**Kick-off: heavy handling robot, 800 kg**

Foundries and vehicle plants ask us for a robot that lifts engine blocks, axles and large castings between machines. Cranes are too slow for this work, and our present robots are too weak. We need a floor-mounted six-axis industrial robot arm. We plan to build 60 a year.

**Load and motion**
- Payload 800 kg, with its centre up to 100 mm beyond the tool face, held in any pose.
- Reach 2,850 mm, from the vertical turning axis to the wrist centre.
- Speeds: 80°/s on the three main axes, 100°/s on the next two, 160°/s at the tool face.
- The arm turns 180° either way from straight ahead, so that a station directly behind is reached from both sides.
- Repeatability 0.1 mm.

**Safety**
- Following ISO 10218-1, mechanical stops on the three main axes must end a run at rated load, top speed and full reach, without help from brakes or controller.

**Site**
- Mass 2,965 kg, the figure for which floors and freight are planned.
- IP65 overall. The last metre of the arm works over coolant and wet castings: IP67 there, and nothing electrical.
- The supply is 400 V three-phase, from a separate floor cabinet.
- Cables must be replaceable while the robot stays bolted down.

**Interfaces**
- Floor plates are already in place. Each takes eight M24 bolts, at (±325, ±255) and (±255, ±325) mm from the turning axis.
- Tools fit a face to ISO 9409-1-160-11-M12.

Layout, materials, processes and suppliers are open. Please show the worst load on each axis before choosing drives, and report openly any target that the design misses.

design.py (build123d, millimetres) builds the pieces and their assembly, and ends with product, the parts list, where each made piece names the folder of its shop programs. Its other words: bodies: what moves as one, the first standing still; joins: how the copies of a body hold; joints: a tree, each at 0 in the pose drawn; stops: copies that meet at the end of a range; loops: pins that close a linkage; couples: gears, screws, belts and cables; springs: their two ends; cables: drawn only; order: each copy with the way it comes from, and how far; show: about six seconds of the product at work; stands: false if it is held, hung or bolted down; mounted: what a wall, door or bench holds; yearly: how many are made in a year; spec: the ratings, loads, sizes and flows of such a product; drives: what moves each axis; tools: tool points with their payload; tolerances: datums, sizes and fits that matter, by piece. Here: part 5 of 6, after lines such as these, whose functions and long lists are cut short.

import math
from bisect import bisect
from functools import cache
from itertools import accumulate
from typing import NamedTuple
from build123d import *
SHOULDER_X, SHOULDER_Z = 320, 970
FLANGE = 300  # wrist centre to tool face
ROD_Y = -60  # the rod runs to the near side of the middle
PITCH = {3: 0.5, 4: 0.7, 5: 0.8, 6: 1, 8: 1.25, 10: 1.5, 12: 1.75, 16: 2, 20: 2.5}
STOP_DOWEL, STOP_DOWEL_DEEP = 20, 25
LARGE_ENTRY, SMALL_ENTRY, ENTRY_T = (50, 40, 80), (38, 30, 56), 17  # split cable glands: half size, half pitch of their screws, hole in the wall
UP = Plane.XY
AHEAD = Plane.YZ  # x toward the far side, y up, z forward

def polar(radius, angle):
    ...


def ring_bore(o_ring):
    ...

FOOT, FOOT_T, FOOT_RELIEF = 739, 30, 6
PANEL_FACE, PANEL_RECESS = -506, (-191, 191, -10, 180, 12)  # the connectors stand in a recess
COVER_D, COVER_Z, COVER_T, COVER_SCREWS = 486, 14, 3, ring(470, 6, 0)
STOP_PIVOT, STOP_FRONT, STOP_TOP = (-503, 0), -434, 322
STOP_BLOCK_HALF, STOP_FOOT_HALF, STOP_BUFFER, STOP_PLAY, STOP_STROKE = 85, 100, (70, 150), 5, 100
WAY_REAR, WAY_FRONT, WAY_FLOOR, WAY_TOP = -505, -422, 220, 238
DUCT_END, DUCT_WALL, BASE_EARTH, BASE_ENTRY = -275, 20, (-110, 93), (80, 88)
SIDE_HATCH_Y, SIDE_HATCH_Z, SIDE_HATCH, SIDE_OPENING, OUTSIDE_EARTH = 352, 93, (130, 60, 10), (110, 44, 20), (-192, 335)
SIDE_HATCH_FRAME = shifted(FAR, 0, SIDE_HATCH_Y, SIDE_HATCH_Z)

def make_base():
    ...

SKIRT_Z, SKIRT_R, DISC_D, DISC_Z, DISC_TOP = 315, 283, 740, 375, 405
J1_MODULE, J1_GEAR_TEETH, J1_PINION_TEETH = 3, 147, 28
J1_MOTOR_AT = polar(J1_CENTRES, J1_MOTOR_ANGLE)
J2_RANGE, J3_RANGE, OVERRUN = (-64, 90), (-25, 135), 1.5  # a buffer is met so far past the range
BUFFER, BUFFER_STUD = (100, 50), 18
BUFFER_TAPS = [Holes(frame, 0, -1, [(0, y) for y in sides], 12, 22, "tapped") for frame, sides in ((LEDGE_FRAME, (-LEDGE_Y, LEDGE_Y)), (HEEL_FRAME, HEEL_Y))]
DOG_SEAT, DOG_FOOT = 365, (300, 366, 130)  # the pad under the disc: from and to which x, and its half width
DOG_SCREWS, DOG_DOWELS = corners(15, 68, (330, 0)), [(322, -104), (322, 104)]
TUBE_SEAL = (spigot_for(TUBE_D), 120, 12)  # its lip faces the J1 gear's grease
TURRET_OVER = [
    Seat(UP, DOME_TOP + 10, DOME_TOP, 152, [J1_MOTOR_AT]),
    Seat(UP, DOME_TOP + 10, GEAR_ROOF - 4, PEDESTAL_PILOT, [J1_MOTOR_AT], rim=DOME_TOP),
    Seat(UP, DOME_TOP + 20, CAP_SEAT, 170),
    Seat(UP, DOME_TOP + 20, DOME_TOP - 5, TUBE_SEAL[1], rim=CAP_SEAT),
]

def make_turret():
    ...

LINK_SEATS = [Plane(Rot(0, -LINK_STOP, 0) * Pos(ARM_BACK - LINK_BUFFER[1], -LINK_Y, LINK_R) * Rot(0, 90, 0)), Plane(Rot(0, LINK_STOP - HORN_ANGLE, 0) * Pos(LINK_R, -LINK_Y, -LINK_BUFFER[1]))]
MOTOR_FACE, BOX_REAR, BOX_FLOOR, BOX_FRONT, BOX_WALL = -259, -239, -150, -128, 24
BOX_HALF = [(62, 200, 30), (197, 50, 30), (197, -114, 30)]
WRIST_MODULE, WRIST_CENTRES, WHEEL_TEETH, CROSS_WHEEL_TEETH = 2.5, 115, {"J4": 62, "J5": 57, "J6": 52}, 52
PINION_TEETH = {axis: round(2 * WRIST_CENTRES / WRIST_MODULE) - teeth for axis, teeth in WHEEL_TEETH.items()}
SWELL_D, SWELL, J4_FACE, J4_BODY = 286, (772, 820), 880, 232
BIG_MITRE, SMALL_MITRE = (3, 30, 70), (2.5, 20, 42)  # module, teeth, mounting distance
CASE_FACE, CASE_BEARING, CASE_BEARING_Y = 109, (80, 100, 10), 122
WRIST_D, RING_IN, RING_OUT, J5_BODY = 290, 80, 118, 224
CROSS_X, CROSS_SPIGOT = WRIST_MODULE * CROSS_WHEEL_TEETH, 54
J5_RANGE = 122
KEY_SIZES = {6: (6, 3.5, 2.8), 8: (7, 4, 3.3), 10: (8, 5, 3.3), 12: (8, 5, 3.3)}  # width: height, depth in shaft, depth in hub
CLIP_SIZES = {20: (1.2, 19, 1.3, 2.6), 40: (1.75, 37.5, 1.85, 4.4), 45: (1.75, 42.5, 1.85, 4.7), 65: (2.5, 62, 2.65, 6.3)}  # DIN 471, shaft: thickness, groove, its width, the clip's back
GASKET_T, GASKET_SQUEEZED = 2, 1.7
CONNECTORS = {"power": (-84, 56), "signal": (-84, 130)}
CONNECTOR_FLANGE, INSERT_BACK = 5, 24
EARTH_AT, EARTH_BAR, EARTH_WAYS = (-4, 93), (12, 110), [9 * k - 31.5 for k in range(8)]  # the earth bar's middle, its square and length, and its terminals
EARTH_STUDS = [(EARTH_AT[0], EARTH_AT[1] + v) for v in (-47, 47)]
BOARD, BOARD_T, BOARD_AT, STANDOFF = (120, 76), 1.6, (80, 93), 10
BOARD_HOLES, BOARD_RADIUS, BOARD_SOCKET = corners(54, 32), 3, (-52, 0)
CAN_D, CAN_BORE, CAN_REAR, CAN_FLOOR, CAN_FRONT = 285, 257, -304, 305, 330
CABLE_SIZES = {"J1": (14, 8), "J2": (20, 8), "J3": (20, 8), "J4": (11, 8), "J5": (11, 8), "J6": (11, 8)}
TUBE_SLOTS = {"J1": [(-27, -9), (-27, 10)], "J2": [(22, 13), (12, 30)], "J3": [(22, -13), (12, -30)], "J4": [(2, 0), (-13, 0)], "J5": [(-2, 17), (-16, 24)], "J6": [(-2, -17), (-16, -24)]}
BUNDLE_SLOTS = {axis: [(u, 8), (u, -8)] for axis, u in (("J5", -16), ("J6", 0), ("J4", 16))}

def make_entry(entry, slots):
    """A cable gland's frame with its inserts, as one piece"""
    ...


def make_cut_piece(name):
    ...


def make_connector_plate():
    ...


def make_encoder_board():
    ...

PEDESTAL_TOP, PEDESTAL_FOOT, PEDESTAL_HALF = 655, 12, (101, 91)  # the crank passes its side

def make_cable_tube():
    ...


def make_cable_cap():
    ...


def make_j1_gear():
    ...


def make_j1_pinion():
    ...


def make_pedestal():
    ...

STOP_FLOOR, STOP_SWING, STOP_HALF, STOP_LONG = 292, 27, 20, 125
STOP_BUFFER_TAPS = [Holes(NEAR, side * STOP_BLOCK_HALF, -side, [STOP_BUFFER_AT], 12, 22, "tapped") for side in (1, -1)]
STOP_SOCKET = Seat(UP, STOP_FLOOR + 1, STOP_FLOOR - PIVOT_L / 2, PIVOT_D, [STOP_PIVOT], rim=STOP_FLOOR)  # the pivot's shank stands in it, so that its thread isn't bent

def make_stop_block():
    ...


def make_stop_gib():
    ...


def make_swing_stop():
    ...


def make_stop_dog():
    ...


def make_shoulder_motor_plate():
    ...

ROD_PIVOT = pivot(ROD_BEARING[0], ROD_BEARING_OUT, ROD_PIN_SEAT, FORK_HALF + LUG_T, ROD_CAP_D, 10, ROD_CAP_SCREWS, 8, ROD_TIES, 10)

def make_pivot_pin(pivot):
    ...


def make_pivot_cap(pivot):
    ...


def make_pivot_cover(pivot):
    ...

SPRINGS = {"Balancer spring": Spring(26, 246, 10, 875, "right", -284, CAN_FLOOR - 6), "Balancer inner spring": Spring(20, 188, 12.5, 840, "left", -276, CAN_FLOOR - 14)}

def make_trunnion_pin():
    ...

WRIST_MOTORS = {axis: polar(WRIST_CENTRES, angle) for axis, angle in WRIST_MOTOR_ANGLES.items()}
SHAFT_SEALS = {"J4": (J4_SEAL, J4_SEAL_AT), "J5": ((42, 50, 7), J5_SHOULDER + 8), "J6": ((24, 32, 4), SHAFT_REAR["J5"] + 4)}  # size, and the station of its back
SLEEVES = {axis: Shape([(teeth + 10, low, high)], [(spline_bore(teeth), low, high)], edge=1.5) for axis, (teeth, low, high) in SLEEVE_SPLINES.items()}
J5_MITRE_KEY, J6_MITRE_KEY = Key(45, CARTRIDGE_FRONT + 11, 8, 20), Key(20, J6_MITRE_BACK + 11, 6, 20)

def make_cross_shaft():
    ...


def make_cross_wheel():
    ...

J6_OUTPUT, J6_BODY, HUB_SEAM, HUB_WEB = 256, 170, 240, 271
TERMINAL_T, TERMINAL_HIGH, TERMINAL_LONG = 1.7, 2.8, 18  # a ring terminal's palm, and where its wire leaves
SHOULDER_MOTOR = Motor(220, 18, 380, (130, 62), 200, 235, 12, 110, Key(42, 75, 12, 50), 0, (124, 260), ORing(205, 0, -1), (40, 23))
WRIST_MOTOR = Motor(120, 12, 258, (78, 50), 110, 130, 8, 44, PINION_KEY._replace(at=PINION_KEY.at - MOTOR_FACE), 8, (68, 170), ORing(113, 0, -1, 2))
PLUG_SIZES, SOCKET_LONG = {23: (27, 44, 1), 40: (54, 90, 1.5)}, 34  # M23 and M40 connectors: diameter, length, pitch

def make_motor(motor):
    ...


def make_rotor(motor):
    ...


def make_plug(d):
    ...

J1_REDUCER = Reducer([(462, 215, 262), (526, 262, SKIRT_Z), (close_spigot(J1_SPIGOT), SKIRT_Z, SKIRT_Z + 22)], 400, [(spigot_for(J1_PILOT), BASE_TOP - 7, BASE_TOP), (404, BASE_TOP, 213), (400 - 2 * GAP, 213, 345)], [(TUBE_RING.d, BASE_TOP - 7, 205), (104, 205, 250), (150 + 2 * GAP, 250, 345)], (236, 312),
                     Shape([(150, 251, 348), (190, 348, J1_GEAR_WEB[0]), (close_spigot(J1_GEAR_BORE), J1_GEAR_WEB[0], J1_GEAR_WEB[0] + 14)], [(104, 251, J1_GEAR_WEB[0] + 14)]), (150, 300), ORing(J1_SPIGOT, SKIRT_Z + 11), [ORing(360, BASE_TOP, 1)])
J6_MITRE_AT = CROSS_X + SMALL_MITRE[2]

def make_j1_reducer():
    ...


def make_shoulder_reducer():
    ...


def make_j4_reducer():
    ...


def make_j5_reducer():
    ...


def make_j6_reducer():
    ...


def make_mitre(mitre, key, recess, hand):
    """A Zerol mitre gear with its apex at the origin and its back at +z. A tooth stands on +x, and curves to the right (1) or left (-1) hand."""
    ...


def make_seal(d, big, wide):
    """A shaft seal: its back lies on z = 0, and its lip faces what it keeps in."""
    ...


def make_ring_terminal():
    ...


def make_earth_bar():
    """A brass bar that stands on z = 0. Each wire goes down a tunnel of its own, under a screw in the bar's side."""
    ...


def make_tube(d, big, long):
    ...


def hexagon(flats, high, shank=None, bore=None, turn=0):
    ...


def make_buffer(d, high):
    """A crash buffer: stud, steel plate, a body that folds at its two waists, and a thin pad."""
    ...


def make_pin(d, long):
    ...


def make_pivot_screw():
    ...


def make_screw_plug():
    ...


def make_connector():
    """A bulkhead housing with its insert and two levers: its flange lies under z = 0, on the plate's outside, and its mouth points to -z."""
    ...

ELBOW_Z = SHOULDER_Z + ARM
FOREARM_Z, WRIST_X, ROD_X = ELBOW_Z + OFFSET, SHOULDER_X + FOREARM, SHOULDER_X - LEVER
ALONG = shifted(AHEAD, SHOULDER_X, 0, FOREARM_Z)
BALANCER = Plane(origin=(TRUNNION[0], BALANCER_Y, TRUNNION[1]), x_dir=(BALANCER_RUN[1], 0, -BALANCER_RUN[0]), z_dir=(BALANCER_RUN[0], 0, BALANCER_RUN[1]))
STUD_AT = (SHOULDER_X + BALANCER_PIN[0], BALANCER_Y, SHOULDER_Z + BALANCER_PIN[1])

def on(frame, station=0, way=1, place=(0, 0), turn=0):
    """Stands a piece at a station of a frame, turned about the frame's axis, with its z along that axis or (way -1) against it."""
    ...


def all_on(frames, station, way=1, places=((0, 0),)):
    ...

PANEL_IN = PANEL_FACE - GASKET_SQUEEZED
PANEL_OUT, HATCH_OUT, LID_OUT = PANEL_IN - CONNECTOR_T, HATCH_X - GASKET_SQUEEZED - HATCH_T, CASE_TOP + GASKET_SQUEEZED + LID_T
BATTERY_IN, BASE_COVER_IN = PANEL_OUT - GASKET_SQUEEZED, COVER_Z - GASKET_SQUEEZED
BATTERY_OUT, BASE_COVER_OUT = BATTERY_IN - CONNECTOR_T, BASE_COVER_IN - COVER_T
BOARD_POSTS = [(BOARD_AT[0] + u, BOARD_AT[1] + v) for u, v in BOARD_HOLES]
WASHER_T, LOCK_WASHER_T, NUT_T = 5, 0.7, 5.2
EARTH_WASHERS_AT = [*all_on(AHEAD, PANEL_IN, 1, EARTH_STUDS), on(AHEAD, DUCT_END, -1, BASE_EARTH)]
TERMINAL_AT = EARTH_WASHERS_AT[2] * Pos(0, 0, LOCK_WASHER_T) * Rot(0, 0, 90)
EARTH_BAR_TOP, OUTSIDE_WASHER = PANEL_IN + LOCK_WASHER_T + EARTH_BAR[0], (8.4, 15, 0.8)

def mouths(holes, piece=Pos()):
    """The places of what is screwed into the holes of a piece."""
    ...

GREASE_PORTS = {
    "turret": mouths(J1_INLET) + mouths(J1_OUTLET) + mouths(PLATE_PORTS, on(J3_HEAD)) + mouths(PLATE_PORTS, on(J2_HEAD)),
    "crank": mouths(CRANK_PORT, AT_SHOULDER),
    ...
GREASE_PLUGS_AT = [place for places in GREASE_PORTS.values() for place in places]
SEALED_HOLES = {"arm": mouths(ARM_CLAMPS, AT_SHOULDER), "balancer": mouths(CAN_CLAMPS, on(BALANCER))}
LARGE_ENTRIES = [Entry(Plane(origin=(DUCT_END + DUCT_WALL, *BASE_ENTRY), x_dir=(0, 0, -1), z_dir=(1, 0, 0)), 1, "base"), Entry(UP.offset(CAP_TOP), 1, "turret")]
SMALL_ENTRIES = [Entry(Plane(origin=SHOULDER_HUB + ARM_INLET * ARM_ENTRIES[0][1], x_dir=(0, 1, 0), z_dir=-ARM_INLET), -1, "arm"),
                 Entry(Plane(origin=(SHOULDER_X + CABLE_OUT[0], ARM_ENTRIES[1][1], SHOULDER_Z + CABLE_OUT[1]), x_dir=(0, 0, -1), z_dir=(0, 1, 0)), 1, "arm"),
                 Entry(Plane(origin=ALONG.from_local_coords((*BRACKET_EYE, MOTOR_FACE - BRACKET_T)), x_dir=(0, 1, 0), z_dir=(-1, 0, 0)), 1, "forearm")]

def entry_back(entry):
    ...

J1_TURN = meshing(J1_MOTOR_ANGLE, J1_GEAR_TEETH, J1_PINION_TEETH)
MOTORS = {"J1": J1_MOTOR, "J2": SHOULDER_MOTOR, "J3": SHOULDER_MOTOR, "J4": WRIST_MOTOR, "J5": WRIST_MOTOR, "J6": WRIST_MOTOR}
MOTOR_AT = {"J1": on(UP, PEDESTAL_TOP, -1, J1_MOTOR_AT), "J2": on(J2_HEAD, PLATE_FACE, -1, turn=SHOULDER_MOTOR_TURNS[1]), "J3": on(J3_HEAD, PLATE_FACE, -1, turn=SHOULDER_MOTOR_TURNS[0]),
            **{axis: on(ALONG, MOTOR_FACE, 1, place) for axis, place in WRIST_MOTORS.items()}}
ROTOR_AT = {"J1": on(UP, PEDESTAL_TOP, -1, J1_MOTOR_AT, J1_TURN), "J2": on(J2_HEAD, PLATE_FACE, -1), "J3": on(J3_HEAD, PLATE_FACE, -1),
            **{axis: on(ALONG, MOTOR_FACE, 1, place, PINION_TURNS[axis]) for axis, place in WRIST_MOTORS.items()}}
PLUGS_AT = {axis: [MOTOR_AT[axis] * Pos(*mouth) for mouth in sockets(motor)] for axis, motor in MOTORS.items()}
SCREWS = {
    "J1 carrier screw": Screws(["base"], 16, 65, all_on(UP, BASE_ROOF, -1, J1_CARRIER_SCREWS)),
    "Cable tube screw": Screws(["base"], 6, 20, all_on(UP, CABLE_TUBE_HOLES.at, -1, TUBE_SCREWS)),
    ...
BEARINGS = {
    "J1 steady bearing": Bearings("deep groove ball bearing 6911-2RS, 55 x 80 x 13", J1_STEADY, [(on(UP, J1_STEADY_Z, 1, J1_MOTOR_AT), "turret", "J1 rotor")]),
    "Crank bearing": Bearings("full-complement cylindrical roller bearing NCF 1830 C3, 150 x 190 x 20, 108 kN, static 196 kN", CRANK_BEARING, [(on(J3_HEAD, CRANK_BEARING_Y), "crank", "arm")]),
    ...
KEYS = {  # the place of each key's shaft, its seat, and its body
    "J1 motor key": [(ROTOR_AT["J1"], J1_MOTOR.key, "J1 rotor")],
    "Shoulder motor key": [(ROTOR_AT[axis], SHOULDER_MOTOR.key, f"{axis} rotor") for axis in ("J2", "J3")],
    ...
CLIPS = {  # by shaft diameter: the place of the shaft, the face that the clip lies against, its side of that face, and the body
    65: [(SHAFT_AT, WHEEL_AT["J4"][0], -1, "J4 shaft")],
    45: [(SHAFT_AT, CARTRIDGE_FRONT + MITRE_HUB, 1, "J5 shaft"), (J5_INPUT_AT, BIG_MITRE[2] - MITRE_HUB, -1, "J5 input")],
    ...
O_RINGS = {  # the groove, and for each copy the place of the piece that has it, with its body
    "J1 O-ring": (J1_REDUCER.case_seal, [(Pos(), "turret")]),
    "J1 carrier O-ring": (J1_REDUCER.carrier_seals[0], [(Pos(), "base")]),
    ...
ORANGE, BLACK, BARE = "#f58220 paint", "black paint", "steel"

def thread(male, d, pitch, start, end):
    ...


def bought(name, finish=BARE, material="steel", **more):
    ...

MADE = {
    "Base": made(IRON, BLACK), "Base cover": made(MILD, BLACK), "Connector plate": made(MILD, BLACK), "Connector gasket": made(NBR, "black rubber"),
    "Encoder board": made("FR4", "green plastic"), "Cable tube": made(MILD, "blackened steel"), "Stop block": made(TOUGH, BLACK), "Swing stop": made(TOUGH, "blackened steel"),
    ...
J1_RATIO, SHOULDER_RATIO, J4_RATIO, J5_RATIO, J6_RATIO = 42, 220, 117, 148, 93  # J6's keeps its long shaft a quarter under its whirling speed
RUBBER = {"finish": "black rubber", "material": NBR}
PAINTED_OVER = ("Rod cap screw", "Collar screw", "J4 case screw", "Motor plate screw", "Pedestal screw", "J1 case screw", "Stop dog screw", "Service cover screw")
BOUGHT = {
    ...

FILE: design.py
    **{f"{size} cable gland": bought(f"split cable gland {2 * entry[0]} x {2 * entry[0]} x {ENTRY_T} with slit inserts and gasket, for {2 * len(slots)} cables with plugs, strain relief to EN 62444, IP65", "black plastic", "PA6")
       for size, entry, slots in (("Large", LARGE_ENTRY, TUBE_SLOTS), ("Small", SMALL_ENTRY, BUNDLE_SLOTS))},
    "Dowel": {"bought": "ISO2338 8x30"}, "Earth nut": {"bought": "ISO4032 M6"}, "End washer": bought("shaft end washer 30 x 9 x 5, hardened steel", "blackened steel"),
    "Earth washer": bought("toothed lock washer DIN 6798 A 6.4, zinc steel", "zinc steel"), "Earth terminal": bought("bare ring terminal 6 mm2, M6", "tin", "copper, tinned"),
    "Snap ring": bought("flat snap ring SB 52 for bores, 1.5 thick", "blackened steel", "spring steel", flexible=True),
    **{f"{axis} shaft seal": bought("rotary shaft seal {} x {} x {}, FKM, 20 m/s".format(*size), "black rubber", "rubber FKM") for axis, (size, _) in SHAFT_SEALS.items()},
    "Outside earth washer": bought("toothed lock washer DIN 6798 A 8.4, zinc steel", "zinc steel"),
    "Earth bar": bought("earth bar {0} x {0} x {1}, 8 screw terminals for 2.5 to 16 mm2, two holes for M6".format(*EARTH_BAR), "brass", "brass"),
    "Standoff": bought("hexagon standoff M3 x 10, female-female, 5.5 across flats, brass", "brass", "brass", threads=[thread(False, 3, PITCH[3], (0, 0, 0), (0, 0, STANDOFF))]),
    **{f"{name.capitalize()} connector": bought(f"heavy-duty panel connector size 24B with flange gasket and two levers, IP65, {poles}", "dark grey paint", "aluminium", grams=520)
       for name, poles in zip(CONNECTORS, ("6 poles 690 V 70 A, 12 poles 690 V 40 A, earth", "108 poles, 250 V 10 A"))},
    **{name: bought(f"keyed {kind} plug M{d}, IP67, {poles}", "black plastic", "zinc", grams=grams, threads=[thread(True, d, PLUG_SIZES[d][2], (0, 0, 0), (0, 0, -12))]) for name, kind, d, poles, grams in (
        ("Power plug", "motor", 23, "8 poles, 630 V 30 A, 75 A for 2 s", 110), ("Shoulder power plug", "motor", 40, "8 poles, 630 V 70 A, 150 A for 2 s", 420), ("Encoder plug", "encoder", 23, "12 poles, 160 V 7 A", 100))},
    **{name: bought(f"rotary shaft seal {size}, type A, nbr", **RUBBER) for name, size in (("Cable tube seal", "100 x 120 x 12"), ("Crank seal", "160 x 190 x 15"), ("Elbow seal", "90 x 140 x 12"), ("Rod seal", "60 x 90 x 8"), ("Tilt seal", "80 x 100 x 10"))},
    **{name: {"bought": f"ORING {ring_bore(seal):.0f}x{seal.cord}"} for name, (seal, _) in O_RINGS.items()},
    **{f"{name} {side} ring": {"bought": row.bought, "finish": BARE} for name, row in BEARINGS.items() for side in ("outer", "inner")},
    **{name: bought("parallel key DIN6885 A {0} x {2} x {1}, steel C45".format(*seats[0][1][2:], KEY_SIZES[seats[0][1].wide][0])) for name, seats in KEYS.items()},

    **{f"Circlip {d}": bought(f"shaft circlip DIN 471 {d} x {CLIP_SIZES[d][0]}", "blackened steel", "spring steel", flexible=True) for d in CLIPS},
    **{name: {"bought": f"{row.standard} M{row.d}x{row.long}" + " 12.9" * (row.d >= 10), **({"finish": ORANGE} if name in PAINTED_OVER else {})} for name, row in SCREWS.items()},
}


def copies(name, *numbers):
    """The names of copies: those with the given numbers (or ranges of them), the first if none is given."""
    return [f"{name}-{n}" for item in numbers or (1,) for n in (item if isinstance(item, range) else (item,))]


def each(*names):
    """One copy of each name."""
    return [name if name.rpartition("-")[2].isdigit() else f"{name}-1" for name in names]


def upto(count, first=1):
    return range(first, count + 1)


BODIES = {
    "base": each("Base") + copies("Dowel", 3, 4),
    "stop block": each("Stop block", "Stop pivot screw, thread lock") + copies("Swing stop buffer", 1, 2),
    "swing stop": each("Swing stop"),
    "turret": each("Turret", "J1 reducer case", "Cable tube seal", "Cable cap", "Large cable gland-2", "Pedestal", "J1 motor case", "Power plug", "Stop dog") + copies("Stop dowel", 1, 2) + copies("Buffer", upto(4)) + copies("Encoder plug", upto(3))
    + [copy for name in ("Shoulder reducer case", "Shoulder motor plate", "Shoulder motor case", "Shoulder power plug", "Trunnion pin") for copy in copies(name, 1, 2)],
    "J1 gear": each("J1 gear", "J1 reducer input"),
    "J1 rotor": each("J1 motor rotor", "J1 pinion"),
    "J2 rotor": each("Shoulder motor rotor-2", "Shoulder reducer input-2"),
    "J3 rotor": each("Shoulder motor rotor-1", "Shoulder reducer input-1"),
    "arm": each("Lower arm", "Shoulder reducer carrier-2", "Service cover", "Service gasket", "Balancer stud", "Stud washer", "Stud nut", "Rod end ball") + copies("Elbow seal", 1, 2) + copies("Small cable gland", 1, 2),
    "crank": each("Crank", "Shoulder reducer carrier-1", "Crank seal", "Counterweight", "Rod pin-1", "Rod cap-1", "Rod shim-1", "Rod cover-1") + copies("Link buffer", 1, 2),
    "rod": each("Rod") + copies("Rod seal", upto(4)),
    "balancer": each("Balancer can", "Balancer lid", "Breather", "Spring seat", *SPRINGS, "Eye bolt") + copies("Guide bush", 1, 2) + copies("Trunnion bush", 1, 2),
    "balancer rod": each("Piston rod", "Balancer piston", "Rod end") + copies("Set screw", 1, 2),
    "forearm": each("Elbow housing", "Elbow pin", "Rod pin-2", "Wrist motor plate", "Forearm tube", "Forearm nose", "J4 reducer case", "Cable bracket", "Small cable gland-3") + copies("Dowel", 1, 2)
    + each("Elbow cap", "Elbow shim", "Elbow cover", "Rod cap-2", "Rod shim-2", "Rod cover-2", "Bearing retainer", "Bearing cap", "J4 shaft seal", "Breather-2") + copies("Oil plug", 1, 2) + copies("Wrist motor case", upto(3)) + copies("Power plug", 2, 3, 4) + copies("Encoder plug", 4, 5, 6),
    **{f"{axis} rotor": each(f"Wrist motor rotor-{n}", f"{axis} pinion", f"End washer-{n}") for n, axis in enumerate(WRIST_MOTORS, 1)},
    "J4 shaft": each("J4 drive shaft", "J4 wheel", "J4 reducer input", "J5 shaft seal", "Snap ring"),
    "J5 shaft": each("J5 drive shaft", "J5 wheel", "J6 shaft seal", "J5 sleeve", "J5 stub shaft", "Large mitre gear") + copies("Large shim ring", 1, 2),
    "J6 shaft": each("J6 drive shaft", "J6 wheel", "J6 sleeve", "J6 stub shaft", "Small mitre gear-1") + copies("Small shim ring", 1, 2),
    "wrist": each("Wrist housing", "J4 reducer carrier", "Bearing cartridge", "J5 reducer carrier"),
    "J5 input": each("J5 reducer input", "Large left-hand mitre gear") + copies("Large shim ring", 3, 4),
    "first cross shaft": each("Cross shaft-1", "Cross wheel-1", "Small left-hand mitre gear-1") + copies("Small shim ring", 5, 6),
    "tilt": each("Tilt body", "J5 reducer case", "Wrist cover", "Gear case", "Gear case gasket", "Gear case lid", "Tilt seal", "J6 reducer case"),
    "second cross shaft": each("Cross shaft-2", "Cross wheel-2", "Small left-hand mitre gear-2") + copies("Small shim ring", 7, 8),
    "J6 input": each("J6 reducer input", "Small mitre gear-2") + copies("Small shim ring", 3, 4),
    "flange": each("Tool flange", "Output hub", "J6 reducer carrier"),
}
CARRIED = {
    **{name: [row.bodies[k * len(row.bodies) // len(row.places)] for k in range(len(row.places))] for name, row in SCREWS.items()},
    **{f"{name} {side} ring": [place[k] for place in row.places] for name, row in BEARINGS.items() for k, side in ((1, "outer"), (2, "inner"))},
    **{name: [seat[-1] for seat in seats] for name, seats in KEYS.items()},
    **{name: [body for _, body in places] for name, (_, places) in O_RINGS.items()},
    **{f"Circlip {d}": [seat[-1] for seat in seats] for d, seats in CLIPS.items()},
    **{name: [body for body, places in table.items() for _ in places] for name, table in (("Grease plug", GREASE_PORTS), ("Sealing plug", SEALED_HOLES))},
}

# ================================================================ order of assembly
UPWARD, DOWNWARD, FRONT, REAR, FAR_SIDE, NEAR_SIDE = (0, 0, 1), (0, 0, -1), (1, 0, 0), (-1, 0, 0), (0, 1, 0), (0, -1, 0)
SIDES = (NEAR_SIDE, FAR_SIDE)


def put(names, way=None, travel=0):
    """One step: what comes, from which side, and from how far."""
    names = names if isinstance(names, list) else [names] if names.startswith("@") else each(names)
    return {"put": names, **({"from": [round(v, 5) for v in way], "travel": travel} if way else {})}


def group(name, steps, way, travel):
    """What is built aside, and the step that brings it."""
    return [{"group": name, "steps": steps}, put(f"@{name}", way, travel)]


def screwed(name, share=1, shares=1):
    """The screws of a name, or one even share of them, go in along their axis."""
    row = SCREWS[name]
    count = len(row.places) // shares
    return put(copies(name, upto(share * count, (share - 1) * count + 1)), tuple(Plane(row.places[share * count - 1]).z_dir), row.long + 5)


def slipped_in(name, axis, lift, clear, share=1, shares=1):
    """Screws under an overhang come from the side, one by one, and then go in along their axis. axis: a point on the middle of their circle."""
    places = SCREWS[name].places
    count, steps = len(places) // shares, []
    for number in upto(share * count, (share - 1) * count + 1):
        seat = Plane(places[number - 1])
        out = seat.origin - Vector(axis)
        out -= seat.z_dir * out.dot(seat.z_dir)
        steps.append({"put": copies(name, number), "path": [[round(v, 3) for v in move] for move in (seat.z_dir * lift, out * (clear / max(map(abs, out)) - 1))]})
    return steps


def bearing(name, number, way, travel):
    return put([f"{name} outer ring-{number}", f"{name} inner ring-{number}"], way, travel)


def keyed_in(name, number=1, then=None):
    """A key drops into its seat; where that lies in a housing, it comes along the shaft first."""
    side = Plane(KEYS[name][number - 1][0]).x_dir
    return {"put": copies(name, number), "path": [[round(v, 4) for v in side * 9], then]} if then else put(copies(name, number), tuple(side), 12)


def motor_group(axis, name, number, key, *more):
    return [put([f"{name} case-{number}", f"{name} rotor-{number}"]), put(f"{name} O-ring-{number}", tuple(Plane(MOTOR_AT[axis]).z_dir), MOTORS[axis].shaft + 10), keyed_in(*key), *more]


def plugged(axis):
    number = list(MOTORS).index(axis) + 1
    power = f"Shoulder power plug-{number - 1}" if MOTORS[axis] == SHOULDER_MOTOR else f"Power plug-{max(1, number - 2)}"
    return put([power, f"Encoder plug-{number}"], tuple(Plane(MOTOR_AT[axis]).z_dir), 20)


def gland_on(number):
    """The large glands come first in the count, then the small ones."""
    (frame, side, _), small = (LARGE_ENTRIES + SMALL_ENTRIES)[number - 1], number - len(LARGE_ENTRIES)
    steps = [put(f"Small cable gland-{small}" if small > 0 else f"Large cable gland-{number}", tuple(frame.z_dir * side), 30), screwed("Gland screw", number, len(LARGE_ENTRIES + SMALL_ENTRIES))]
    return steps if number > 1 else [{"put": step["put"], "path": [[40, 0, 0], [0, 0, -6], [160, 0, 0], [0, 0, -160]]} for step in steps]  # the first goes up into the base's room


def shimmed(gear, rings, first, way, key):
    """A mitre gear goes onto its shaft with its key, between two shim rings."""
    return [put(f"{rings} shim ring-{first}", way, 40), keyed_in(*key), put(gear, way, 40), put(f"{rings} shim ring-{first + 1}", way, 20)]


def reducer(name, number=1):
    return put([f"{name} reducer {part}-{number}" for part in ("case", "carrier", "input")])


def pinned(name, number, count, long):
    """One of a count of pivots: the pin goes in from the near side, shim and cap from the far side, and the cover comes last."""
    return [put(f"{name} pin-{number}", NEAR_SIDE, long), put(f"{name} shim-{number}", FAR_SIDE, 50), put(f"{name} cap-{number}", FAR_SIDE, 70), screwed(f"{name} tie screw, thread lock", number, count),
            screwed(f"{name} cap screw", 2 * number, 2 * count), put(f"{name} cover-{number}", NEAR_SIDE, 40), screwed(f"{name} cap screw", 2 * number - 1, 2 * count)]


def shoulder_drive(axis, number, side):
    return [
        *group(f"{axis} reducer", [reducer("Shoulder", number), put(f"Shoulder O-ring-{number}", side, 60), put([f"Hub inner O-ring-{number}", f"Hub outer O-ring-{number}"], SIDES[2 - number], 20)], side, 240),
        screwed("Shoulder carrier screw", number, 2), put(f"Shoulder motor plate-{number}", side, 70), screwed("Shoulder case screw", number, 2),
        *group(f"{axis} motor", motor_group(axis, "Shoulder motor", number, ("Shoulder motor key", 3 - number)), side, 130), screwed("Main motor screw", 4 - number, 3), plugged(axis)]


AFT, FORE = tuple(-BALANCER.z_dir), tuple(BALANCER.z_dir)
TURRET_STEPS = [
    put("Turret"),
    *group("J1 reducer", [reducer("J1"), put("J1 O-ring", UPWARD, 100), put("J1 carrier O-ring", DOWNWARD, 20), put("J1 gear", UPWARD, 30), screwed("J1 gear screw, thread lock")], DOWNWARD, 130), screwed("J1 case screw"),
    put(copies("Stop dowel", 1, 2), DOWNWARD, 30), put("Stop dog", DOWNWARD, 30), screwed("Stop dog screw"),
    *[put(copies("Buffer", 2 * k + 1, 2 * k + 2), tuple(holes.frame.z_dir), BUFFER_STUD + 5) for k, holes in enumerate(BUFFER_TAPS)],
]
PANEL_STEPS = [
    put("Connector plate"), screwed("Earth stud"), put(copies("Earth washer", 1, 2), FRONT, 25), put("Earth bar", FRONT, 25), put(copies("Earth nut", 1, 2), FRONT, 15),
    put(each("Power connector", "Signal connector"), REAR, 30), screwed("Connector screw"),
]
BATTERY_STEPS = [put("Battery lid"), screwed("Standoff screw"), put(copies("Standoff", upto(4)), FRONT, 15), put("Encoder board", FRONT, 30), screwed("Board screw")]
# The balancer is built on a press; a split spacer behind its rod end holds the preload until both ends are pinned.
BALANCER_STEPS = [
    put("Balancer can"), put("Guide bush-1", FORE, 130), put("Guide bush-2", FORE, 50), *[put(f"Trunnion bush-{n}", side, 35) for n, side in enumerate(SIDES, 1)], put("Eye bolt", tuple(-BALANCER.x_dir), 25),
    put(copies("Sealing plug", upto(12, 9)), FORE, 15), put("Spring seat", AFT, 640), put(each(*SPRINGS), AFT, 640),
    *group("piston", [put("Piston rod"), put("Balancer piston", AFT, 70), put("Set screw-1", NEAR_SIDE, 15)], AFT, 720), put(each("Rod end", "Rod end ball"), FORE, 50), put("Set screw-2", NEAR_SIDE, 15),
    put("Balancer lid", AFT, 20), screwed("Balancer lid screw"), put("Breather", AFT, 15),
]
ROD_STEPS = [put("Rod"), *[step for n, side in enumerate(SIDES * 2, 1) for step in (bearing("Rod bearing", n, side, 40), put(f"Rod seal-{n}", side, 20))]]
ARM_STEPS = [
    put("Lower arm"),
    *[step for n, side in enumerate(SIDES, 1) for step in (bearing("Elbow bearing", n, side, 50), put(f"Elbow seal-{n}", side, 20))],
    put(copies("Sealing plug", upto(8)), NEAR_SIDE, 15), put("Service gasket", REAR, 20), put("Service cover", REAR, 20), screwed("Service cover screw"), *gland_on(3), *gland_on(4),
    *group("balancer", BALANCER_STEPS, FAR_SIDE, 200), put("Balancer stud", NEAR_SIDE, 150), screwed("Balancer stud screw, thread lock"), put("Stud washer", FAR_SIDE, 25), put("Stud nut", FAR_SIDE, 15),
    *group("crank", [put("Crank"), bearing("Crank bearing", 1, FAR_SIDE, 40), put("Crank seal", FAR_SIDE, 20), *[put(f"Link buffer-{n}", tuple(seat.z_dir), BUFFER_STUD + 5) for n, seat in enumerate(LINK_SEATS, 1)],
                     *group("rod", ROD_STEPS, UPWARD, 200), *pinned("Rod", 1, 2, 190)], NEAR_SIDE, 260),
]
INTO_BOX = [-120, 0, 0]
FOREARM_STEPS = [
    put("Elbow housing"), put("J4 shaft seal", REAR, 130), bearing("J4 rear bearing", 1, REAR, 120), put("Bearing retainer", REAR, 100), screwed("Retainer screw, thread lock"),
    put("J4 drive shaft", FRONT, 440), keyed_in("J4 wheel key", 1, INTO_BOX), put("J4 wheel", REAR, 100), put("Circlip 65", REAR, 70), put("J5 shaft seal", REAR, 80), bearing("J5 rear bearing", 1, REAR, 75), put("Snap ring", REAR, 70),
    put("J5 drive shaft", FRONT, 1040), keyed_in("Gear key", 1, INTO_BOX), put("J5 wheel", REAR, 70), put("Circlip 40", REAR, 50), put("J6 shaft seal", REAR, 40),
    # The J6 shaft's front bearing is pressed on beforehand, with the shaft's rear end on the anvil; its outer ring then slides into the J5 tube.
    *group("inner shaft", [put("J6 drive shaft"), bearing("Inner shaft bearing", 1, FRONT, 50)], FRONT, 1080), keyed_in("Gear key", 2, INTO_BOX), put("J6 wheel", REAR, 50), put(copies("Dowel", 1, 2), REAR, 25),
    put("Wrist motor plate", REAR, 40), screwed("Motor plate screw"), bearing("J6 shaft bearing", 1, REAR, 25), put("Circlip 20-8", REAR, 15), put("Bearing cap", REAR, 15), screwed("Bearing cap screw"),
    put(copies("Oil plug", 1, 2), REAR, 15), put("Breather-2", REAR, 15),
    put("Cable bracket", REAR, 20), screwed("Cable bracket screw"), *gland_on(5),
    *[step for n, axis in enumerate(WRIST_MOTORS, 1) for step in (
        *group(f"{axis} motor", motor_group(axis, "Wrist motor", n, ("Wrist motor key", n), put(f"{axis} pinion", FRONT, 50), put(f"End washer-{n}", FRONT, 10), screwed(f"{axis} pinion screw, thread lock")), REAR, 130), screwed("Wrist motor screw", n, 3), plugged(axis))],
    *group("forearm tube", [put("Forearm tube"), put("Collar O-ring-1", REAR, 15)], FRONT, 600), *slipped_in("Collar screw", ALONG.origin, 38, 160, 1, 2),
    *group("forearm nose", [put("Forearm nose"), put("Collar O-ring-2", REAR, 15)], FRONT, 280), *slipped_in("Collar screw", ALONG.origin, 38, 160, 2, 2),
    bearing("J4 shaft bearing", 1, FRONT, 240), bearing("J5 shaft bearing", 1, FRONT, 180),
]
CARTRIDGE_STEPS = [
    put("Bearing cartridge"), bearing("Cartridge bearing", 1, REAR, 25), bearing("Cartridge bearing", 2, FRONT, 25), put("J5 stub shaft", REAR, 280),
    *shimmed("Large mitre gear", "Large", 1, FRONT, ("Large mitre key", 1)), put("Circlip 45-1", FRONT, 20),
    bearing("Inner shaft bearing", 2, REAR, 15), put("J6 stub shaft", FRONT, 520), put("Circlip 20-7", REAR, 110), bearing("Inner shaft bearing", 3, FRONT, 45),
    *shimmed("Small mitre gear-1", "Small", 1, FRONT, ("Gear key", 3)), put("Circlip 20-1", FRONT, 15),
]


def cross_shaft_group(number, travel):
    steps = [put(f"Cross shaft-{number}"), *shimmed(f"Small left-hand mitre gear-{number}", "Small", 2 * number + 3, NEAR_SIDE, ("Gear key", 2 * number + 3)), put(f"Circlip 20-{2 * number + 1}", NEAR_SIDE, 15)]
    return group(f"cross shaft {number}", steps, NEAR_SIDE, travel)


# The neck is screwed to its reducer on the bench. As it goes onto the forearm its three splines enter one after another, while the shafts are turned with the brakes lifted.
NECK_STEPS = [
    put("Wrist housing"), bearing("Cross shaft bearing", 1, NEAR_SIDE, 140), bearing("Cross shaft bearing", 2, FAR_SIDE, 25), *cross_shaft_group(1, 250),
    *group("cartridge", CARTRIDGE_STEPS, REAR, 320), screwed("Cartridge screw"), put("J6 sleeve", REAR, 50), put("J5 sleeve", REAR, 190),
    *group("J4 reducer", [reducer("J4"), put("J4 O-ring", REAR, 190), put("J4 carrier O-ring", FRONT, 20)], REAR, 300), screwed("J4 carrier screw"),
]
WRIST_STEPS = [
    put("Tilt body", FRONT, 260),
    *group("J5 reducer", [reducer("J5"), put("J5 O-ring", NEAR_SIDE, 30), put("J5 carrier O-ring", FAR_SIDE, 50), *shimmed("Large left-hand mitre gear", "Large", 3, FAR_SIDE, ("Large mitre key", 2)), put("Circlip 45-2", FAR_SIDE, 20)], NEAR_SIDE, 100),
    screwed("J5 carrier screw"), put("Wrist cover", NEAR_SIDE, 40), screwed("J5 case screw"),
    *group("gear case", [put("Gear case"), bearing("Tilt bearing", 1, NEAR_SIDE, 35), put("Tilt seal", NEAR_SIDE, 20),
                         bearing("Cross shaft bearing", 3, NEAR_SIDE, 25), bearing("Cross shaft bearing", 4, FAR_SIDE, 55), *cross_shaft_group(2, 130)], FAR_SIDE, 120), screwed("Gear case screw"),
    *[step for n in (1, 2) for step in (keyed_in("Gear key", 4 + 2 * n, [0, 50, 0]), put(f"Cross wheel-{n}", FAR_SIDE, 40), put(f"Circlip 20-{2 * n + 2}", FAR_SIDE, 20))],
    put("Gear case gasket", FAR_SIDE, 20), put("Gear case lid", FAR_SIDE, 20), screwed("Gear case lid screw"),
    *group("J6 reducer", [reducer("J6"), put("J6 O-ring", REAR, 30), *shimmed("Small mitre gear-2", "Small", 3, REAR, ("Gear key", 4, [-40, 0, 0])), put("Circlip 20-2", REAR, 20)], FRONT, 40), screwed("J6 case screw"),
    put("Output hub", FRONT, 90), put("Tool flange", FRONT, 45), screwed("Tool flange screw"),
]
GREASING = [put(f"Grease plug-{n}", tuple(Plane(place).z_dir), 15) for n, place in enumerate(GREASE_PLUGS_AT, 1)]  # J1 is filled before the arm goes on
ORDER = [
    put("Base"), *gland_on(1), put("Outside earth washer", UPWARD, 20), screwed("Outside earth screw"),
    put(copies("Dowel", 3, 4), UPWARD, 25), *group("stop block", [put("Stop block"), *[put(f"Swing stop buffer-{n}", side, BUFFER_STUD + 5) for n, side in enumerate(SIDES, 1)]], UPWARD, 110),
    put("Stop gib", UPWARD, 90), screwed("Stop block screw"), put("Swing stop", UPWARD, 40), put("Stop pivot screw, thread lock", UPWARD, 75),
    *group("turret", TURRET_STEPS, UPWARD, 60), screwed("J1 carrier screw"), *group("cable tube", [put("Cable tube"), put("Cable tube O-ring", UPWARD, 280)], DOWNWARD, 490), screwed("Cable tube screw"),
    put("Base gasket", DOWNWARD, 30), put("Base cover", DOWNWARD, 30), screwed("Base cover screw"),
    put("Cable tube seal", UPWARD, 50), put("Cable cap", UPWARD, 30), screwed("Cable cap screw"), *gland_on(2), put("Hatch gasket", FAR_SIDE, 30), put("Hatch cover", FAR_SIDE, 30), screwed("Hatch screw"),
    put("Earth washer-3", REAR, 270), put("Earth terminal", REAR, 270), screwed("Earth screw"), put("Connector gasket", REAR, 20), *group("connector plate", PANEL_STEPS, REAR, 50), screwed("Connector plate screw"),
    put("Battery gasket", REAR, 20), *group("battery lid", BATTERY_STEPS, REAR, 50), screwed("Battery lid screw"),
    *group("J1 drive", [put("Pedestal"), put("Pedestal O-ring", DOWNWARD, 15), bearing("J1 steady bearing", 1, DOWNWARD, 20), put("J1 pinion", DOWNWARD, 220),
                        *group("J1 motor", motor_group("J1", "J1 motor", 1, ("J1 motor key",)), UPWARD, 100), screwed("J1 pinion screw, thread lock"), screwed("Main motor screw", 1, 3)], UPWARD, 80), *slipped_in("Pedestal screw", (*J1_MOTOR_AT, 0), 28, PEDESTAL_HALF[0] + 10), plugged("J1"), *GREASING[:2],
    *group("arm", ARM_STEPS, UPWARD, 700),
    *[step for n, side in enumerate(SIDES, 1) for step in (put(f"Trunnion pin-{n}", side, 80), screwed("Trunnion screw", n, 2))],
    *shoulder_drive("J2", 2, FAR_SIDE), *shoulder_drive("J3", 1, NEAR_SIDE),
    *group("forearm", FOREARM_STEPS, UPWARD, 260), *pinned("Elbow", 1, 1, 250), *pinned("Rod", 2, 2, 190),
    put("Counterweight", NEAR_SIDE, 80), {"put": copies("Counterweight screw", upto(4)), "path": [[0, 115, 0], [-400, 0, 0]]},
    *group("wrist neck", NECK_STEPS, FRONT, 200), *slipped_in("J4 case screw", ALONG.origin, 70, 180), *WRIST_STEPS, *GREASING[2:],
]
PRESSED = {  # bushes, pins and seals are sold over size and drawn at their seat's
    "Base": copies("Dowel", 3, 4), "Turret": each("Cable tube seal") + copies("Stop dowel", 1, 2), "Pedestal": each("J1 steady bearing outer ring"),
    "Balancer can": copies("Guide bush", 1, 2) + copies("Trunnion bush", 1, 2), "Elbow housing": copies("Dowel", 1, 2) + each("J4 shaft seal"),
    "Lower arm": copies("Elbow seal", 1, 2), "Crank": each("Crank seal", "Crank bearing outer ring"), "Rod": copies("Rod seal", upto(4)), "Gear case": each("Tilt seal", "Tilt bearing outer ring"),
    "Forearm nose": each("J4 shaft bearing outer ring"), "J4 drive shaft": each("J5 shaft bearing outer ring", "J5 shaft seal"), "J5 drive shaft": each("J6 shaft seal"), "J6 drive shaft": each("Inner shaft bearing inner ring"),
}
SHRUNK = [each(*pair) for pair in (
    ("J5 wheel", "J5 drive shaft"), ("J6 wheel", "J6 drive shaft"), ("Large mitre gear", "J5 stub shaft"), ("Large left-hand mitre gear", "J5 reducer input"), ("Small mitre gear-1", "J6 stub shaft"), ("Small mitre gear-2", "J6 reducer input"),
    *((f"{hub}-{n}", f"Cross shaft-{n}") for n in (1, 2) for hub in ("Small left-hand mitre gear", "Cross wheel")))]
CLIPPED = {65: each("J4 drive shaft"), 45: each("J5 stub shaft", "J5 reducer input"), 40: each("J5 drive shaft"), 20: each("J6 stub shaft", "J6 reducer input") + copies("Cross shaft", 1, 1, 2, 2) + each("J6 stub shaft", "J6 drive shaft")}


# ================================================================ cables
# Supply: the floor cabinet (3 x 400 V, 8.7 kVA on average) holds the six drives, the 24 V brake supply and the two-channel stop circuit.
# A stop is of category 1: the drives brake at peak torque, then they are cut and the brakes close. Those alone stop J1 from full speed at full reach in 1.2 s.
# Power connector: per axis three phases and earth from its drive, in one cable with the brake's pair to the motor's power plug. J2 and J3 have the 70 A contacts.
# Amperes, held at worst and at peak for under 2 s: J1 0 and 40 (4 mm2); J2 and J3 36 and 80 (10 mm2); J4 to J6 13 and 38 (2.5 mm2). The drives limit them, and the cabinet has the fuses.
# Signal connector: per axis the brake's pair (24 V, 1.5 A), and the encoder's 5 V 0.2 A, its RS-485 pair, its backup pair and the winding's thermistor, in one cable to the motor's encoder plug.
# Encoder board: three 3.6 V lithium cells, each behind a diode and a resistor, keep the six turn counters alive (0.6 mA) through a fuse and the backup lead to the signal connector.
# Earth: the bar on the connector plate has one terminal for each wire: 10 mm2 from the power connector's earth pin, the earth cores of the six motor cables, and a wire to the screw in the base.
# The screw on the foot takes a second earth from the building.
# The harness comes with its plugs on, and the connectors' modules clip into their frames. Between its two large glands it lies in a loop 1.5 m long, so that J1 twists it by 120 degrees a metre.
# It crosses the duct in an S, so that the connector plate can be swung off; with the gland opened through the hatch, the loop pays out too.
BEND_R, BEND_Z, PANEL_BACK = 76, 145, PANEL_OUT + INSERT_BACK
LOOP_R, LOOP_ANGLES = 163, (105, 60, 15, -30, -90)


def way_point(body, at, way, across=(0, 1, 0), offset=(0, 0)):
    """A point on a cable's way. In a bundle it lies offset along across."""
    way = Vector(way).normalized()
    at = Vector(at) + Vector(across) * offset[0] + way.cross(Vector(across)) * offset[1]
    return [body, [round(v, 1) for v in at], [round(v, 3) for v in way]]


def gripped(entry, slot):
    """A cable's straight way through its slot in a gland."""
    back = entry_back(entry)
    return [way_point(entry.body, back.offset(z).origin, back.z_dir, back.x_dir, slot) for z in (-3, ENTRY_T + 3)]


def base_loop(slot):
    """A cable's way from the gland in the base once round its room, and up into the tube."""
    level, curl = BEND_Z - BEND_R, LOOP_R / 2
    points = [*(((*polar(LOOP_R, angle), level), (*polar(1, angle - 90), 0)) for angle in LOOP_ANGLES), ((-BEND_R, -LOOP_R, level), REAR), ((-BEND_R - curl, -curl, level), FAR_SIDE), ((-BEND_R, 0, level), FRONT)]
    return [way_point("base", *point, DOWNWARD, slot) for point in points] + [way_point("base", (*slot, BEND_Z), UPWARD)]


def insert_place(axis, kind):
    """Where an axis's power (0) or encoder (1) cable leaves its connector."""
    (y, z), rank = list(CONNECTORS.values())[kind], sorted(MOTORS, key=lambda other: TUBE_SLOTS[other][kind][1]).index(axis)
    return Vector(PANEL_BACK, y + 17.5 * (rank - 2.5), z)


def motor_cable(axis, kind):
    """The power (0) or encoder (1) cable of an axis, from the base's connector to the motor's plug."""
    number, slot, plug = list(MOTORS).index(axis), TUBE_SLOTS[axis][kind], Plane(PLUGS_AT[axis][kind])
    end, pair = plug.origin + plug.z_dir * PLUG_SIZES[MOTORS[axis].plugs[kind]][1], 20 * kind - 10
    way = [way_point("base", insert_place(axis, kind), FRONT), way_point("base", (DUCT_END - 3, *BASE_ENTRY), FRONT, DOWNWARD, slot), *gripped(LARGE_ENTRIES[0], slot), *base_loop(slot), *gripped(LARGE_ENTRIES[1], slot)]
    if axis == "J1":
        way += [way_point("turret", (end.X - 15, end.Y / 2 + 20, 590 + pair), (0.7, -1, 0.3)), way_point("turret", (end.X + 14, end.Y, 700), UPWARD)]
    elif axis in ("J2", "J3"):
        side = 1 if axis == "J2" else -1
        rise = ((90 + pair, 130, 635), (1, 1.2, 0.4)) if axis == "J2" else ((125, pair - 100, 630), (1, -0.7, 0.3))  # J3's cables go round the gusset
        way += [way_point("turret", *rise), way_point("turret", (190 + pair, side * 270, 670), (0.2, side, 0.3)), way_point("turret", (end.X - 50, side * 490, 750), (0.5, side, 0.7))]
    else:
        slot, (inlet, outlet, bracket) = BUNDLE_SLOTS[axis][kind], SMALL_ENTRIES
        bundle, out = lambda *points: [way_point(*point, slot) for point in points], outlet.frame.origin
        way += bundle(("turret", (100, -38, 570), (1, -0.5, -0.2), UPWARD), ("turret", (220, -70, 520), (1, 0.2, 0), UPWARD), ("turret", (275, 30, 580), (0, 0.6, 1), FRONT), ("turret", (215, 44, 700), (-0.1, -0.1, 1), FAR_SIDE))  # slack for J2
        way += gripped(inlet, slot) + bundle(("arm", (out.X, 0, SHOULDER_Z + 200), UPWARD, FAR_SIDE), ("arm", (out.X, -22, out.Z - 100), UPWARD, FAR_SIDE), ("arm", (out.X, 50, out.Z), FAR_SIDE, DOWNWARD)) + gripped(outlet, slot)
        way += bundle(("arm", out + (16, 135, 140), (0, 0.3, 1), FAR_SIDE), ("forearm", (SHOULDER_X - 20, 260, ELBOW_Z + 130), (-1, 0, 0.6), FAR_SIDE)) + gripped(bracket, slot)  # slack for the elbow
        way += [way_point("forearm", at, direction) for at, direction in {
            "J4": [((-25 + pair, 250, 2480), (0, -0.3, 1)), ((-25 + pair, 160, end.Z - 10), (-0.3, -1, 0.3))],
            "J5": [((-25 + pair, 165, 2392), (0, -1, 0)), ((-20 + pair, 50, 2394), (0, -1, 0.2)), ((-40 + pair, -20, end.Z - 24), (-0.8, -0.5, 0.6))],
            "J6": []}[axis]]
    way.append(way_point("turret" if number < 3 else "forearm", end, -plug.z_dir))
    return {"d": CABLE_SIZES[axis][kind], "finish": "black rubber", "through": way}


def earth_wire(way, d, *points):
    """A wire through points, each with its direction, into one way of the earth bar."""
    end = (EARTH_BAR_TOP - 6, EARTH_AT[0], EARTH_AT[1] + EARTH_WAYS[way])
    return {"d": d, "finish": "green rubber", "through": [way_point("base", *point) for point in (*points, ((EARTH_BAR_TOP + 4, *end[1:]), REAR), (end, REAR))]}


def earth_core(way, axis):
    """The earth core of a motor cable leaves its sheath at the connector's back."""
    start = insert_place(axis, 0) + (0, 0, 13)
    return earth_wire(way, CABLE_SIZES[axis][0] / 4, (start, FRONT), ((PANEL_BACK + 18 + 5 * way, (start.Y + EARTH_AT[0]) / 2, EARTH_AT[1] + EARTH_WAYS[way] / 2), FAR_SIDE))


BOARD_PLUG = (BATTERY_IN + STANDOFF + BOARD_T + 7, BOARD_AT[0] + BOARD_SOCKET[0], BOARD_AT[1] + BOARD_SOCKET[1])
CABLES = [motor_cable(axis, kind) for axis in MOTORS for kind in (0, 1)] + [
    {"d": 5, "finish": "black rubber", "through": [way_point("base", BOARD_PLUG, FRONT), way_point("base", (PANEL_BACK + 70, 30, 138), NEAR_SIDE), way_point("base", (PANEL_BACK, -35, 140), REAR)]},  # long enough to draw the lid out
    earth_wire(0, 5.5, ((PANEL_BACK, -35, CONNECTORS["power"][1] - 10), FRONT), ((PANEL_BACK + 22, -20, 52), FAR_SIDE)),
    *[earth_core(way, axis) for way, axis in enumerate(sorted(MOTORS, key=lambda axis: -insert_place(axis, 0).Y), 1)],
    earth_wire(7, 5, (Plane(TERMINAL_AT).from_local_coords((TERMINAL_LONG, 0, TERMINAL_HIGH)), Plane(TERMINAL_AT).x_dir), ((DUCT_END - 40, BASE_EARTH[0], 46), REAR), ((DUCT_END - 100, -140, 100), (-1, 0, 0.5)), ((PANEL_BACK + 70, -60, 108), (-0.3, 1, 0))),
]


# ================================================================ motion
X, Y, Z = [1, 0, 0], [0, 1, 0], [0, 0, 1]
SHOULDER, WRIST = [SHOULDER_X, 0, SHOULDER_Z], [WRIST_X, 0, FOREARM_Z]
J1_GEARING = J1_GEAR_TEETH / J1_PINION_TEETH


def hinge(name, carrier, at, axis, moves=None, **more):
    return {"name": name, "type": "hinge", "on": carrier, "moves": moves or name, "at": list(at), "axis": axis, **more}


def couple(follows, drive, ratio, follower, driver, **more):
    return {"follows": follows, "drive": drive, "ratio": ratio, "between": each(follower, driver), **more}


def drive(joint, motor, number, rated, peak, speed, **more):
    return {"joint": joint, "by": [f"{motor} case-{number}", f"{motor} rotor-{number}"], "rated": rated, "peak": peak, "speed": speed, "brake": True, **more}

# The controller keeps J2 within 72 degrees of J3, and the link buffers are met at 73. Each of the two reaches the ends of its own range with the other following;
JOINTS = [
    hinge("J1", "base", (0, 0, SKIRT_Z), Z, "turret", range=[-180, 180]),
    hinge("J2", "turret", SHOULDER, Y, "arm", range=list(J2_RANGE), after={"J3": 13}),
    hinge("J3", "turret", SHOULDER, Y, "crank", range=list(J3_RANGE), after={"J2": 55}),
    hinge("elbow", "arm", (SHOULDER_X, 0, ELBOW_Z), Y, "forearm"),
    hinge("rod pin", "crank", (ROD_X, ROD_Y, SHOULDER_Z), Y, "rod"),
    hinge("J4", "forearm", (SHOULDER_X + J4_FACE, 0, FOREARM_Z), X, "wrist", range=[-360, 360]),
    hinge("J5", "wrist", WRIST, Y, "tilt", range=[-J5_RANGE, J5_RANGE]),
    hinge("J6", "tilt", (WRIST_X + HUB_SEAM, 0, FOREARM_Z), X, "flange", range=[-360, 360]),
    hinge("trunnion", "turret", BALANCER.origin, Y, "balancer"),
    {"name": "balancer stroke", "type": "slide", "on": "balancer", "moves": "balancer rod", "at": list(BALANCER.from_local_coords((0, 0, CAN_FLOOR))), "axis": list(BALANCER.z_dir)},
    {"name": "stop block", "type": "slide", "on": "base", "moves": "stop block", "at": [(WAY_REAR + WAY_FRONT) / 2, 0, WAY_FLOOR], "axis": Y, "range": [-STOP_PLAY, STOP_PLAY], "holds_by": "load"},  # further only as a buffer folds
    hinge("swing stop", "stop block", (*STOP_PIVOT, STOP_FLOOR), Z, range=[-STOP_SWING, STOP_SWING], holds_by="load"),  # the dog pushes it, and it stays where it is left
    hinge("J1 gear", "turret", (0, 0, J1_REDUCER.input_ridge[1]), Z),
    hinge("J1 rotor", "turret", (*J1_MOTOR_AT, PEDESTAL_TOP), Z),
    *[hinge(f"{axis} rotor", "turret", ROTOR_AT[axis].position, Y) for axis in ("J2", "J3")],
    *[hinge(f"{axis} rotor", "forearm", ROTOR_AT[axis].position, X) for axis in WRIST_MOTORS],
    *[hinge(f"{axis} shaft", "forearm", (SHOULDER_X + BOX_FLOOR, 0, FOREARM_Z), X) for axis in WRIST_MOTORS],  # they also run in one another and in the wrist
    # The next two run in bearings of the wrist body, on J5's own axis; their turns are counted from the tilting body
    hinge("J5 input", "tilt", (WRIST_X, -RING_OUT, FOREARM_Z), Y),
    hinge("first cross shaft", "tilt", (WRIST_X, CASE_FACE, FOREARM_Z), Y),
    hinge("second cross shaft", "tilt", (WRIST_X + CROSS_X, CASE_FACE, FOREARM_Z), Y),
    hinge("J6 input", "tilt", (WRIST_X + J6_MITRE_AT, 0, FOREARM_Z), X),
]
# The wrist is a differential: J5's shaft also turns with J4, and J6's with both, which the controller makes up for. A couple follows one joint only
COUPLES = [
    couple("J1 gear", "J1", J1_RATIO, "J1 reducer input", "J1 reducer carrier", unit=True),
    couple("J1 rotor", "J1 gear", -J1_GEARING, "J1 pinion", "J1 gear"),
    *[couple(f"{axis} rotor", axis, SHOULDER_RATIO, f"Shoulder reducer input-{n}", f"Shoulder reducer carrier-{n}", unit=True) for n, axis in ((2, "J2"), (1, "J3"))],
    couple("J4 shaft", "J4", J4_RATIO, "J4 reducer input", "J4 reducer carrier", unit=True),
    couple("J5 input", "J5", J5_RATIO, "J5 reducer input", "J5 reducer carrier", unit=True),
    couple("J5 shaft", "J5 input", -1, "Large mitre gear", "Large left-hand mitre gear"),
    couple("J6 input", "J6", J6_RATIO, "J6 reducer input", "J6 reducer carrier", unit=True),
    couple("second cross shaft", "J6 input", -1, "Small left-hand mitre gear-2", "Small mitre gear-2"),
    couple("first cross shaft", "second cross shaft", -1, "Cross wheel-1", "Cross wheel-2"),
    couple("J6 shaft", "first cross shaft", 1, "Small mitre gear-1", "Small left-hand mitre gear-1"),
    *[couple(f"{axis} rotor", f"{axis} shaft", -WHEEL_TEETH[axis] / PINION_TEETH[axis], f"{axis} pinion", f"{axis} wheel") for axis in WRIST_MOTORS],
]

product = {
    "name": "Heavy-load six-axis industrial robot arm, 800 kg",
    "yearly": 60,
    "pieces": {**{name: {"folder": name.lower().replace(" ", "_"), **piece} for name, piece in MADE.items()}, **BOUGHT},
    "bodies": {body: members + [f"{name}-{n}" for name, carriers in CARRIED.items() for n, carrier in enumerate(carriers, 1) if carrier == body] for body, members in BODIES.items()},
    "joins": [[copy, f"{housing}-1", "press"] for housing, pressed in PRESSED.items() for copy in pressed] + [[f"Circlip {d}-{n}", shaft, "snap"] for d, shafts in CLIPPED.items() for n, shaft in enumerate(shafts, 1)]
    + [[*pair, "press"] for pair in SHRUNK] + [["Snap ring-1", "J4 drive shaft-1", "snap"]] + [[f"{axis} sleeve-1", f"{axis} stub shaft-1", "glue"] for axis in SLEEVES],
    "joints": JOINTS,
    "stops": [{"joint": "stop block", "at": side * STOP_PLAY, "between": [f"Swing stop buffer-{n}", "Base-1"]} for n, side in ((1, -1), (2, 1))],
    "loops": [{"between": ["rod", "forearm"], "at": [ROD_X, ROD_Y, ELBOW_Z], "axis": Y}, {"between": ["balancer rod", "arm"], "at": list(STUD_AT), "axis": Y}],
    "couples": COUPLES,
    "springs": [{"copy": f"{name}-1", "from": ["balancer rod", list(BALANCER.offset(spring.rear).origin)], "to": ["balancer", list(BALANCER.offset(spring.front).origin)]} for name, spring in SPRINGS.items()],
    # The wrist's 3,400 N m set the load chart: 800 kg with its centre up to 120 beyond the tool face, 620 kg at 240, 480 kg at 400.
    # Held at worst within it, N m: J2 10,120 after the balancer, J3 9,870 after the counterweight.
    # The shoulder motors give 10,500 continuously up to full speed, and their brakes hold 18,700. The wrist motors give full speed under full load as short-time duty.
    "drives": [
        drive("J1", "J1 motor", 1, 5300, 13500, 80), drive("J2", "Shoulder motor", 2, 10500, 22500, 80), drive("J3", "Shoulder motor", 1, 10500, 22500, 80),
        drive("J4", "Wrist motor", 1, 3400, 8500, 100), drive("J5", "Wrist motor", 2, 3400, 8500, 100, **{"with": "J4"}), drive("J6", "Wrist motor", 3, 1730, 4000, 160, **{"with": "J5"}),
    ],
    "tools": [{"on": "Tool flange-1", "at": [WRIST_X + FLANGE, 0, FOREARM_Z], "payload_kg": 800}],
    "cables": CABLES,
    "order": ORDER,
    "show": [
        {"move": {"J1": -30, "J2": 42, "J3": 38, "J5": 52}, "seconds": 1.2},
        {"move": {"J2": 12, "J3": 8, "J5": 82, "J6": 90}, "seconds": 1},
        {"move": {"J1": 50, "J4": 90, "J5": 45, "J6": -60}, "seconds": 1.6},
        {"move": {"J2": 48, "J3": 30, "J4": 0, "J5": -45}, "seconds": 1.5},
        {"move": {"J1": 0, "J2": 0, "J3": 0, "J5": 0, "J6": 0}, "seconds": 1.2},
    ],
    "tolerances": {"together": [["Elbow housing", "Wrist motor plate"], ["Turret", "Stop dog"], ["Base", "Stop gib"]]},  # their pin holes are made through both at assembly; the programs make each in its jig
    "stands": False,
    "mounted": ["Base-1"],
    "spec": {"size": [None, None, FOREARM_Z + BOX_HALF[0][1]], "grams": 2965000, "volts": 400, "watts": 8700, "ip": 65, "celsius": [0, 45], "mates": [["Tool flange-1", "PCD 160"]]},  # the wrist is IP67
}

if __name__ == "__main__":
    j1_reducer, shoulder_reducer, j4_reducer, j5_reducer, j6_reducer = make_j1_reducer(), make_shoulder_reducer(), make_j4_reducer(), make_j5_reducer(), make_j6_reducer()
    shoulder_motor, shoulder_rotor, wrist_motor, wrist_rotor = make_motor(SHOULDER_MOTOR), make_rotor(SHOULDER_MOTOR), make_motor(WRIST_MOTOR), make_rotor(WRIST_MOTOR)
    small_mitre, left_mitre = make_mitre(SMALL_MITRE, J6_MITRE_KEY, 27, 1), make_mitre(SMALL_MITRE, J6_MITRE_KEY, 27, -1)
    motor_plate, buffer, trunnion_pin = make_shoulder_motor_plate(), make_buffer(*BUFFER), make_trunnion_pin()
    cross_shaft, cross_wheel, plug, screw_plug = make_cross_shaft(), make_cross_wheel(), make_plug(23), make_screw_plug()
    rod_pin, rod_cap, rod_cover, rod_shim = make_pivot_pin(ROD_PIVOT), make_pivot_cap(ROD_PIVOT), make_pivot_cover(ROD_PIVOT), make_cut_piece("rod_shim")
    assembly = Compound(children=[
        Pos() * make_base(),  # Base-1
        Pos(0, 0, COVER_Z - GASKET_T) * make_cut_piece("base_gasket"),  # Base gasket-1
        Pos(0, 0, BASE_COVER_OUT) * make_cut_piece("base_cover"),  # Base cover-1
        on(AHEAD, PANEL_FACE - GASKET_T) * make_cut_piece("connector_gasket"),  # Connector gasket-1
        on(AHEAD, PANEL_OUT) * make_connector_plate(),  # Connector plate-1
        on(AHEAD, PANEL_OUT - GASKET_T) * make_cut_piece("battery_gasket"),  # Battery gasket-1
        on(AHEAD, BATTERY_OUT) * make_cut_piece("battery_lid"),  # Battery lid-1
        on(AHEAD, PANEL_OUT, 1, CONNECTORS["power"]) * make_connector(),  # Power connector-1
        on(AHEAD, PANEL_OUT, 1, CONNECTORS["signal"]) * make_connector(),  # Signal connector-1
        *[place * hexagon(5.5, STANDOFF, bore=3, turn=30) for place in all_on(AHEAD, BATTERY_IN, 1, BOARD_POSTS)],  # Standoff
        on(AHEAD, BATTERY_IN + STANDOFF, 1, BOARD_AT) * make_encoder_board(),  # Encoder board-1
        *[place * make_tube(6.4, 11, LOCK_WASHER_T) for place in EARTH_WASHERS_AT],  # Earth washer
        TERMINAL_AT * make_ring_terminal(),  # Earth terminal-1
        on(AHEAD, PANEL_IN + LOCK_WASHER_T, 1, EARTH_AT) * make_earth_bar(),  # Earth bar-1
        *[place * hexagon(10, NUT_T, bore=6, turn=30) for place in all_on(AHEAD, EARTH_BAR_TOP, 1, EARTH_STUDS)],  # Earth nut
        on(UP, FOOT_T - 2, 1, OUTSIDE_EARTH) * make_tube(*OUTSIDE_WASHER),  # Outside earth washer-1
        on(SIDE_HATCH_FRAME) * make_cut_piece("hatch_gasket"),  # Hatch gasket-1
        on(SIDE_HATCH_FRAME, GASKET_SQUEEZED) * make_cut_piece("hatch_cover"),  # Hatch cover-1
        Pos() * make_cable_tube(),  # Cable tube-1
        Pos() * make_stop_block(),  # Stop block-1
        Pos() * make_stop_gib(),  # Stop gib-1
        *[place * make_pin(STOP_DOWEL, 2 * STOP_DOWEL_DEEP) for place in all_on(UP, DOG_SEAT - STOP_DOWEL_DEEP, 1, DOG_DOWELS)],  # Stop dowel
        *[place * make_buffer(*STOP_BUFFER) for holes in STOP_BUFFER_TAPS for place in mouths(holes)],  # Swing stop buffer
        Pos(*STOP_PIVOT) * make_swing_stop(),  # Swing stop-1
        Pos(*STOP_PIVOT, STOP_SOCKET.floor) * make_pivot_screw(),  # Stop pivot screw, thread lock-1
        Pos() * j1_reducer[0],  # J1 reducer case-1
        Pos() * j1_reducer[1],  # J1 reducer carrier-1
        Pos() * j1_reducer[2],  # J1 reducer input-1
        Pos() * make_j1_gear(),  # J1 gear-1
        Pos() * make_turret(),  # Turret-1
        on(UP, TURRET_OVER[3].floor + TUBE_SEAL[2], -1) * make_seal(*TUBE_SEAL),  # Cable tube seal-1
        Pos() * make_cable_cap(),  # Cable cap-1
        *[on(entry_back(entry)) * make_entry(LARGE_ENTRY, TUBE_SLOTS) for entry in LARGE_ENTRIES],  # Large cable gland
        *[on(entry_back(entry)) * make_entry(SMALL_ENTRY, BUNDLE_SLOTS) for entry in SMALL_ENTRIES],  # Small cable gland
        Pos() * make_stop_dog(),  # Stop dog-1
        Pos(*J1_MOTOR_AT) * make_pedestal(),  # Pedestal-1
        on(UP, 0, 1, J1_MOTOR_AT, J1_TURN) * make_j1_pinion(),  # J1 pinion-1
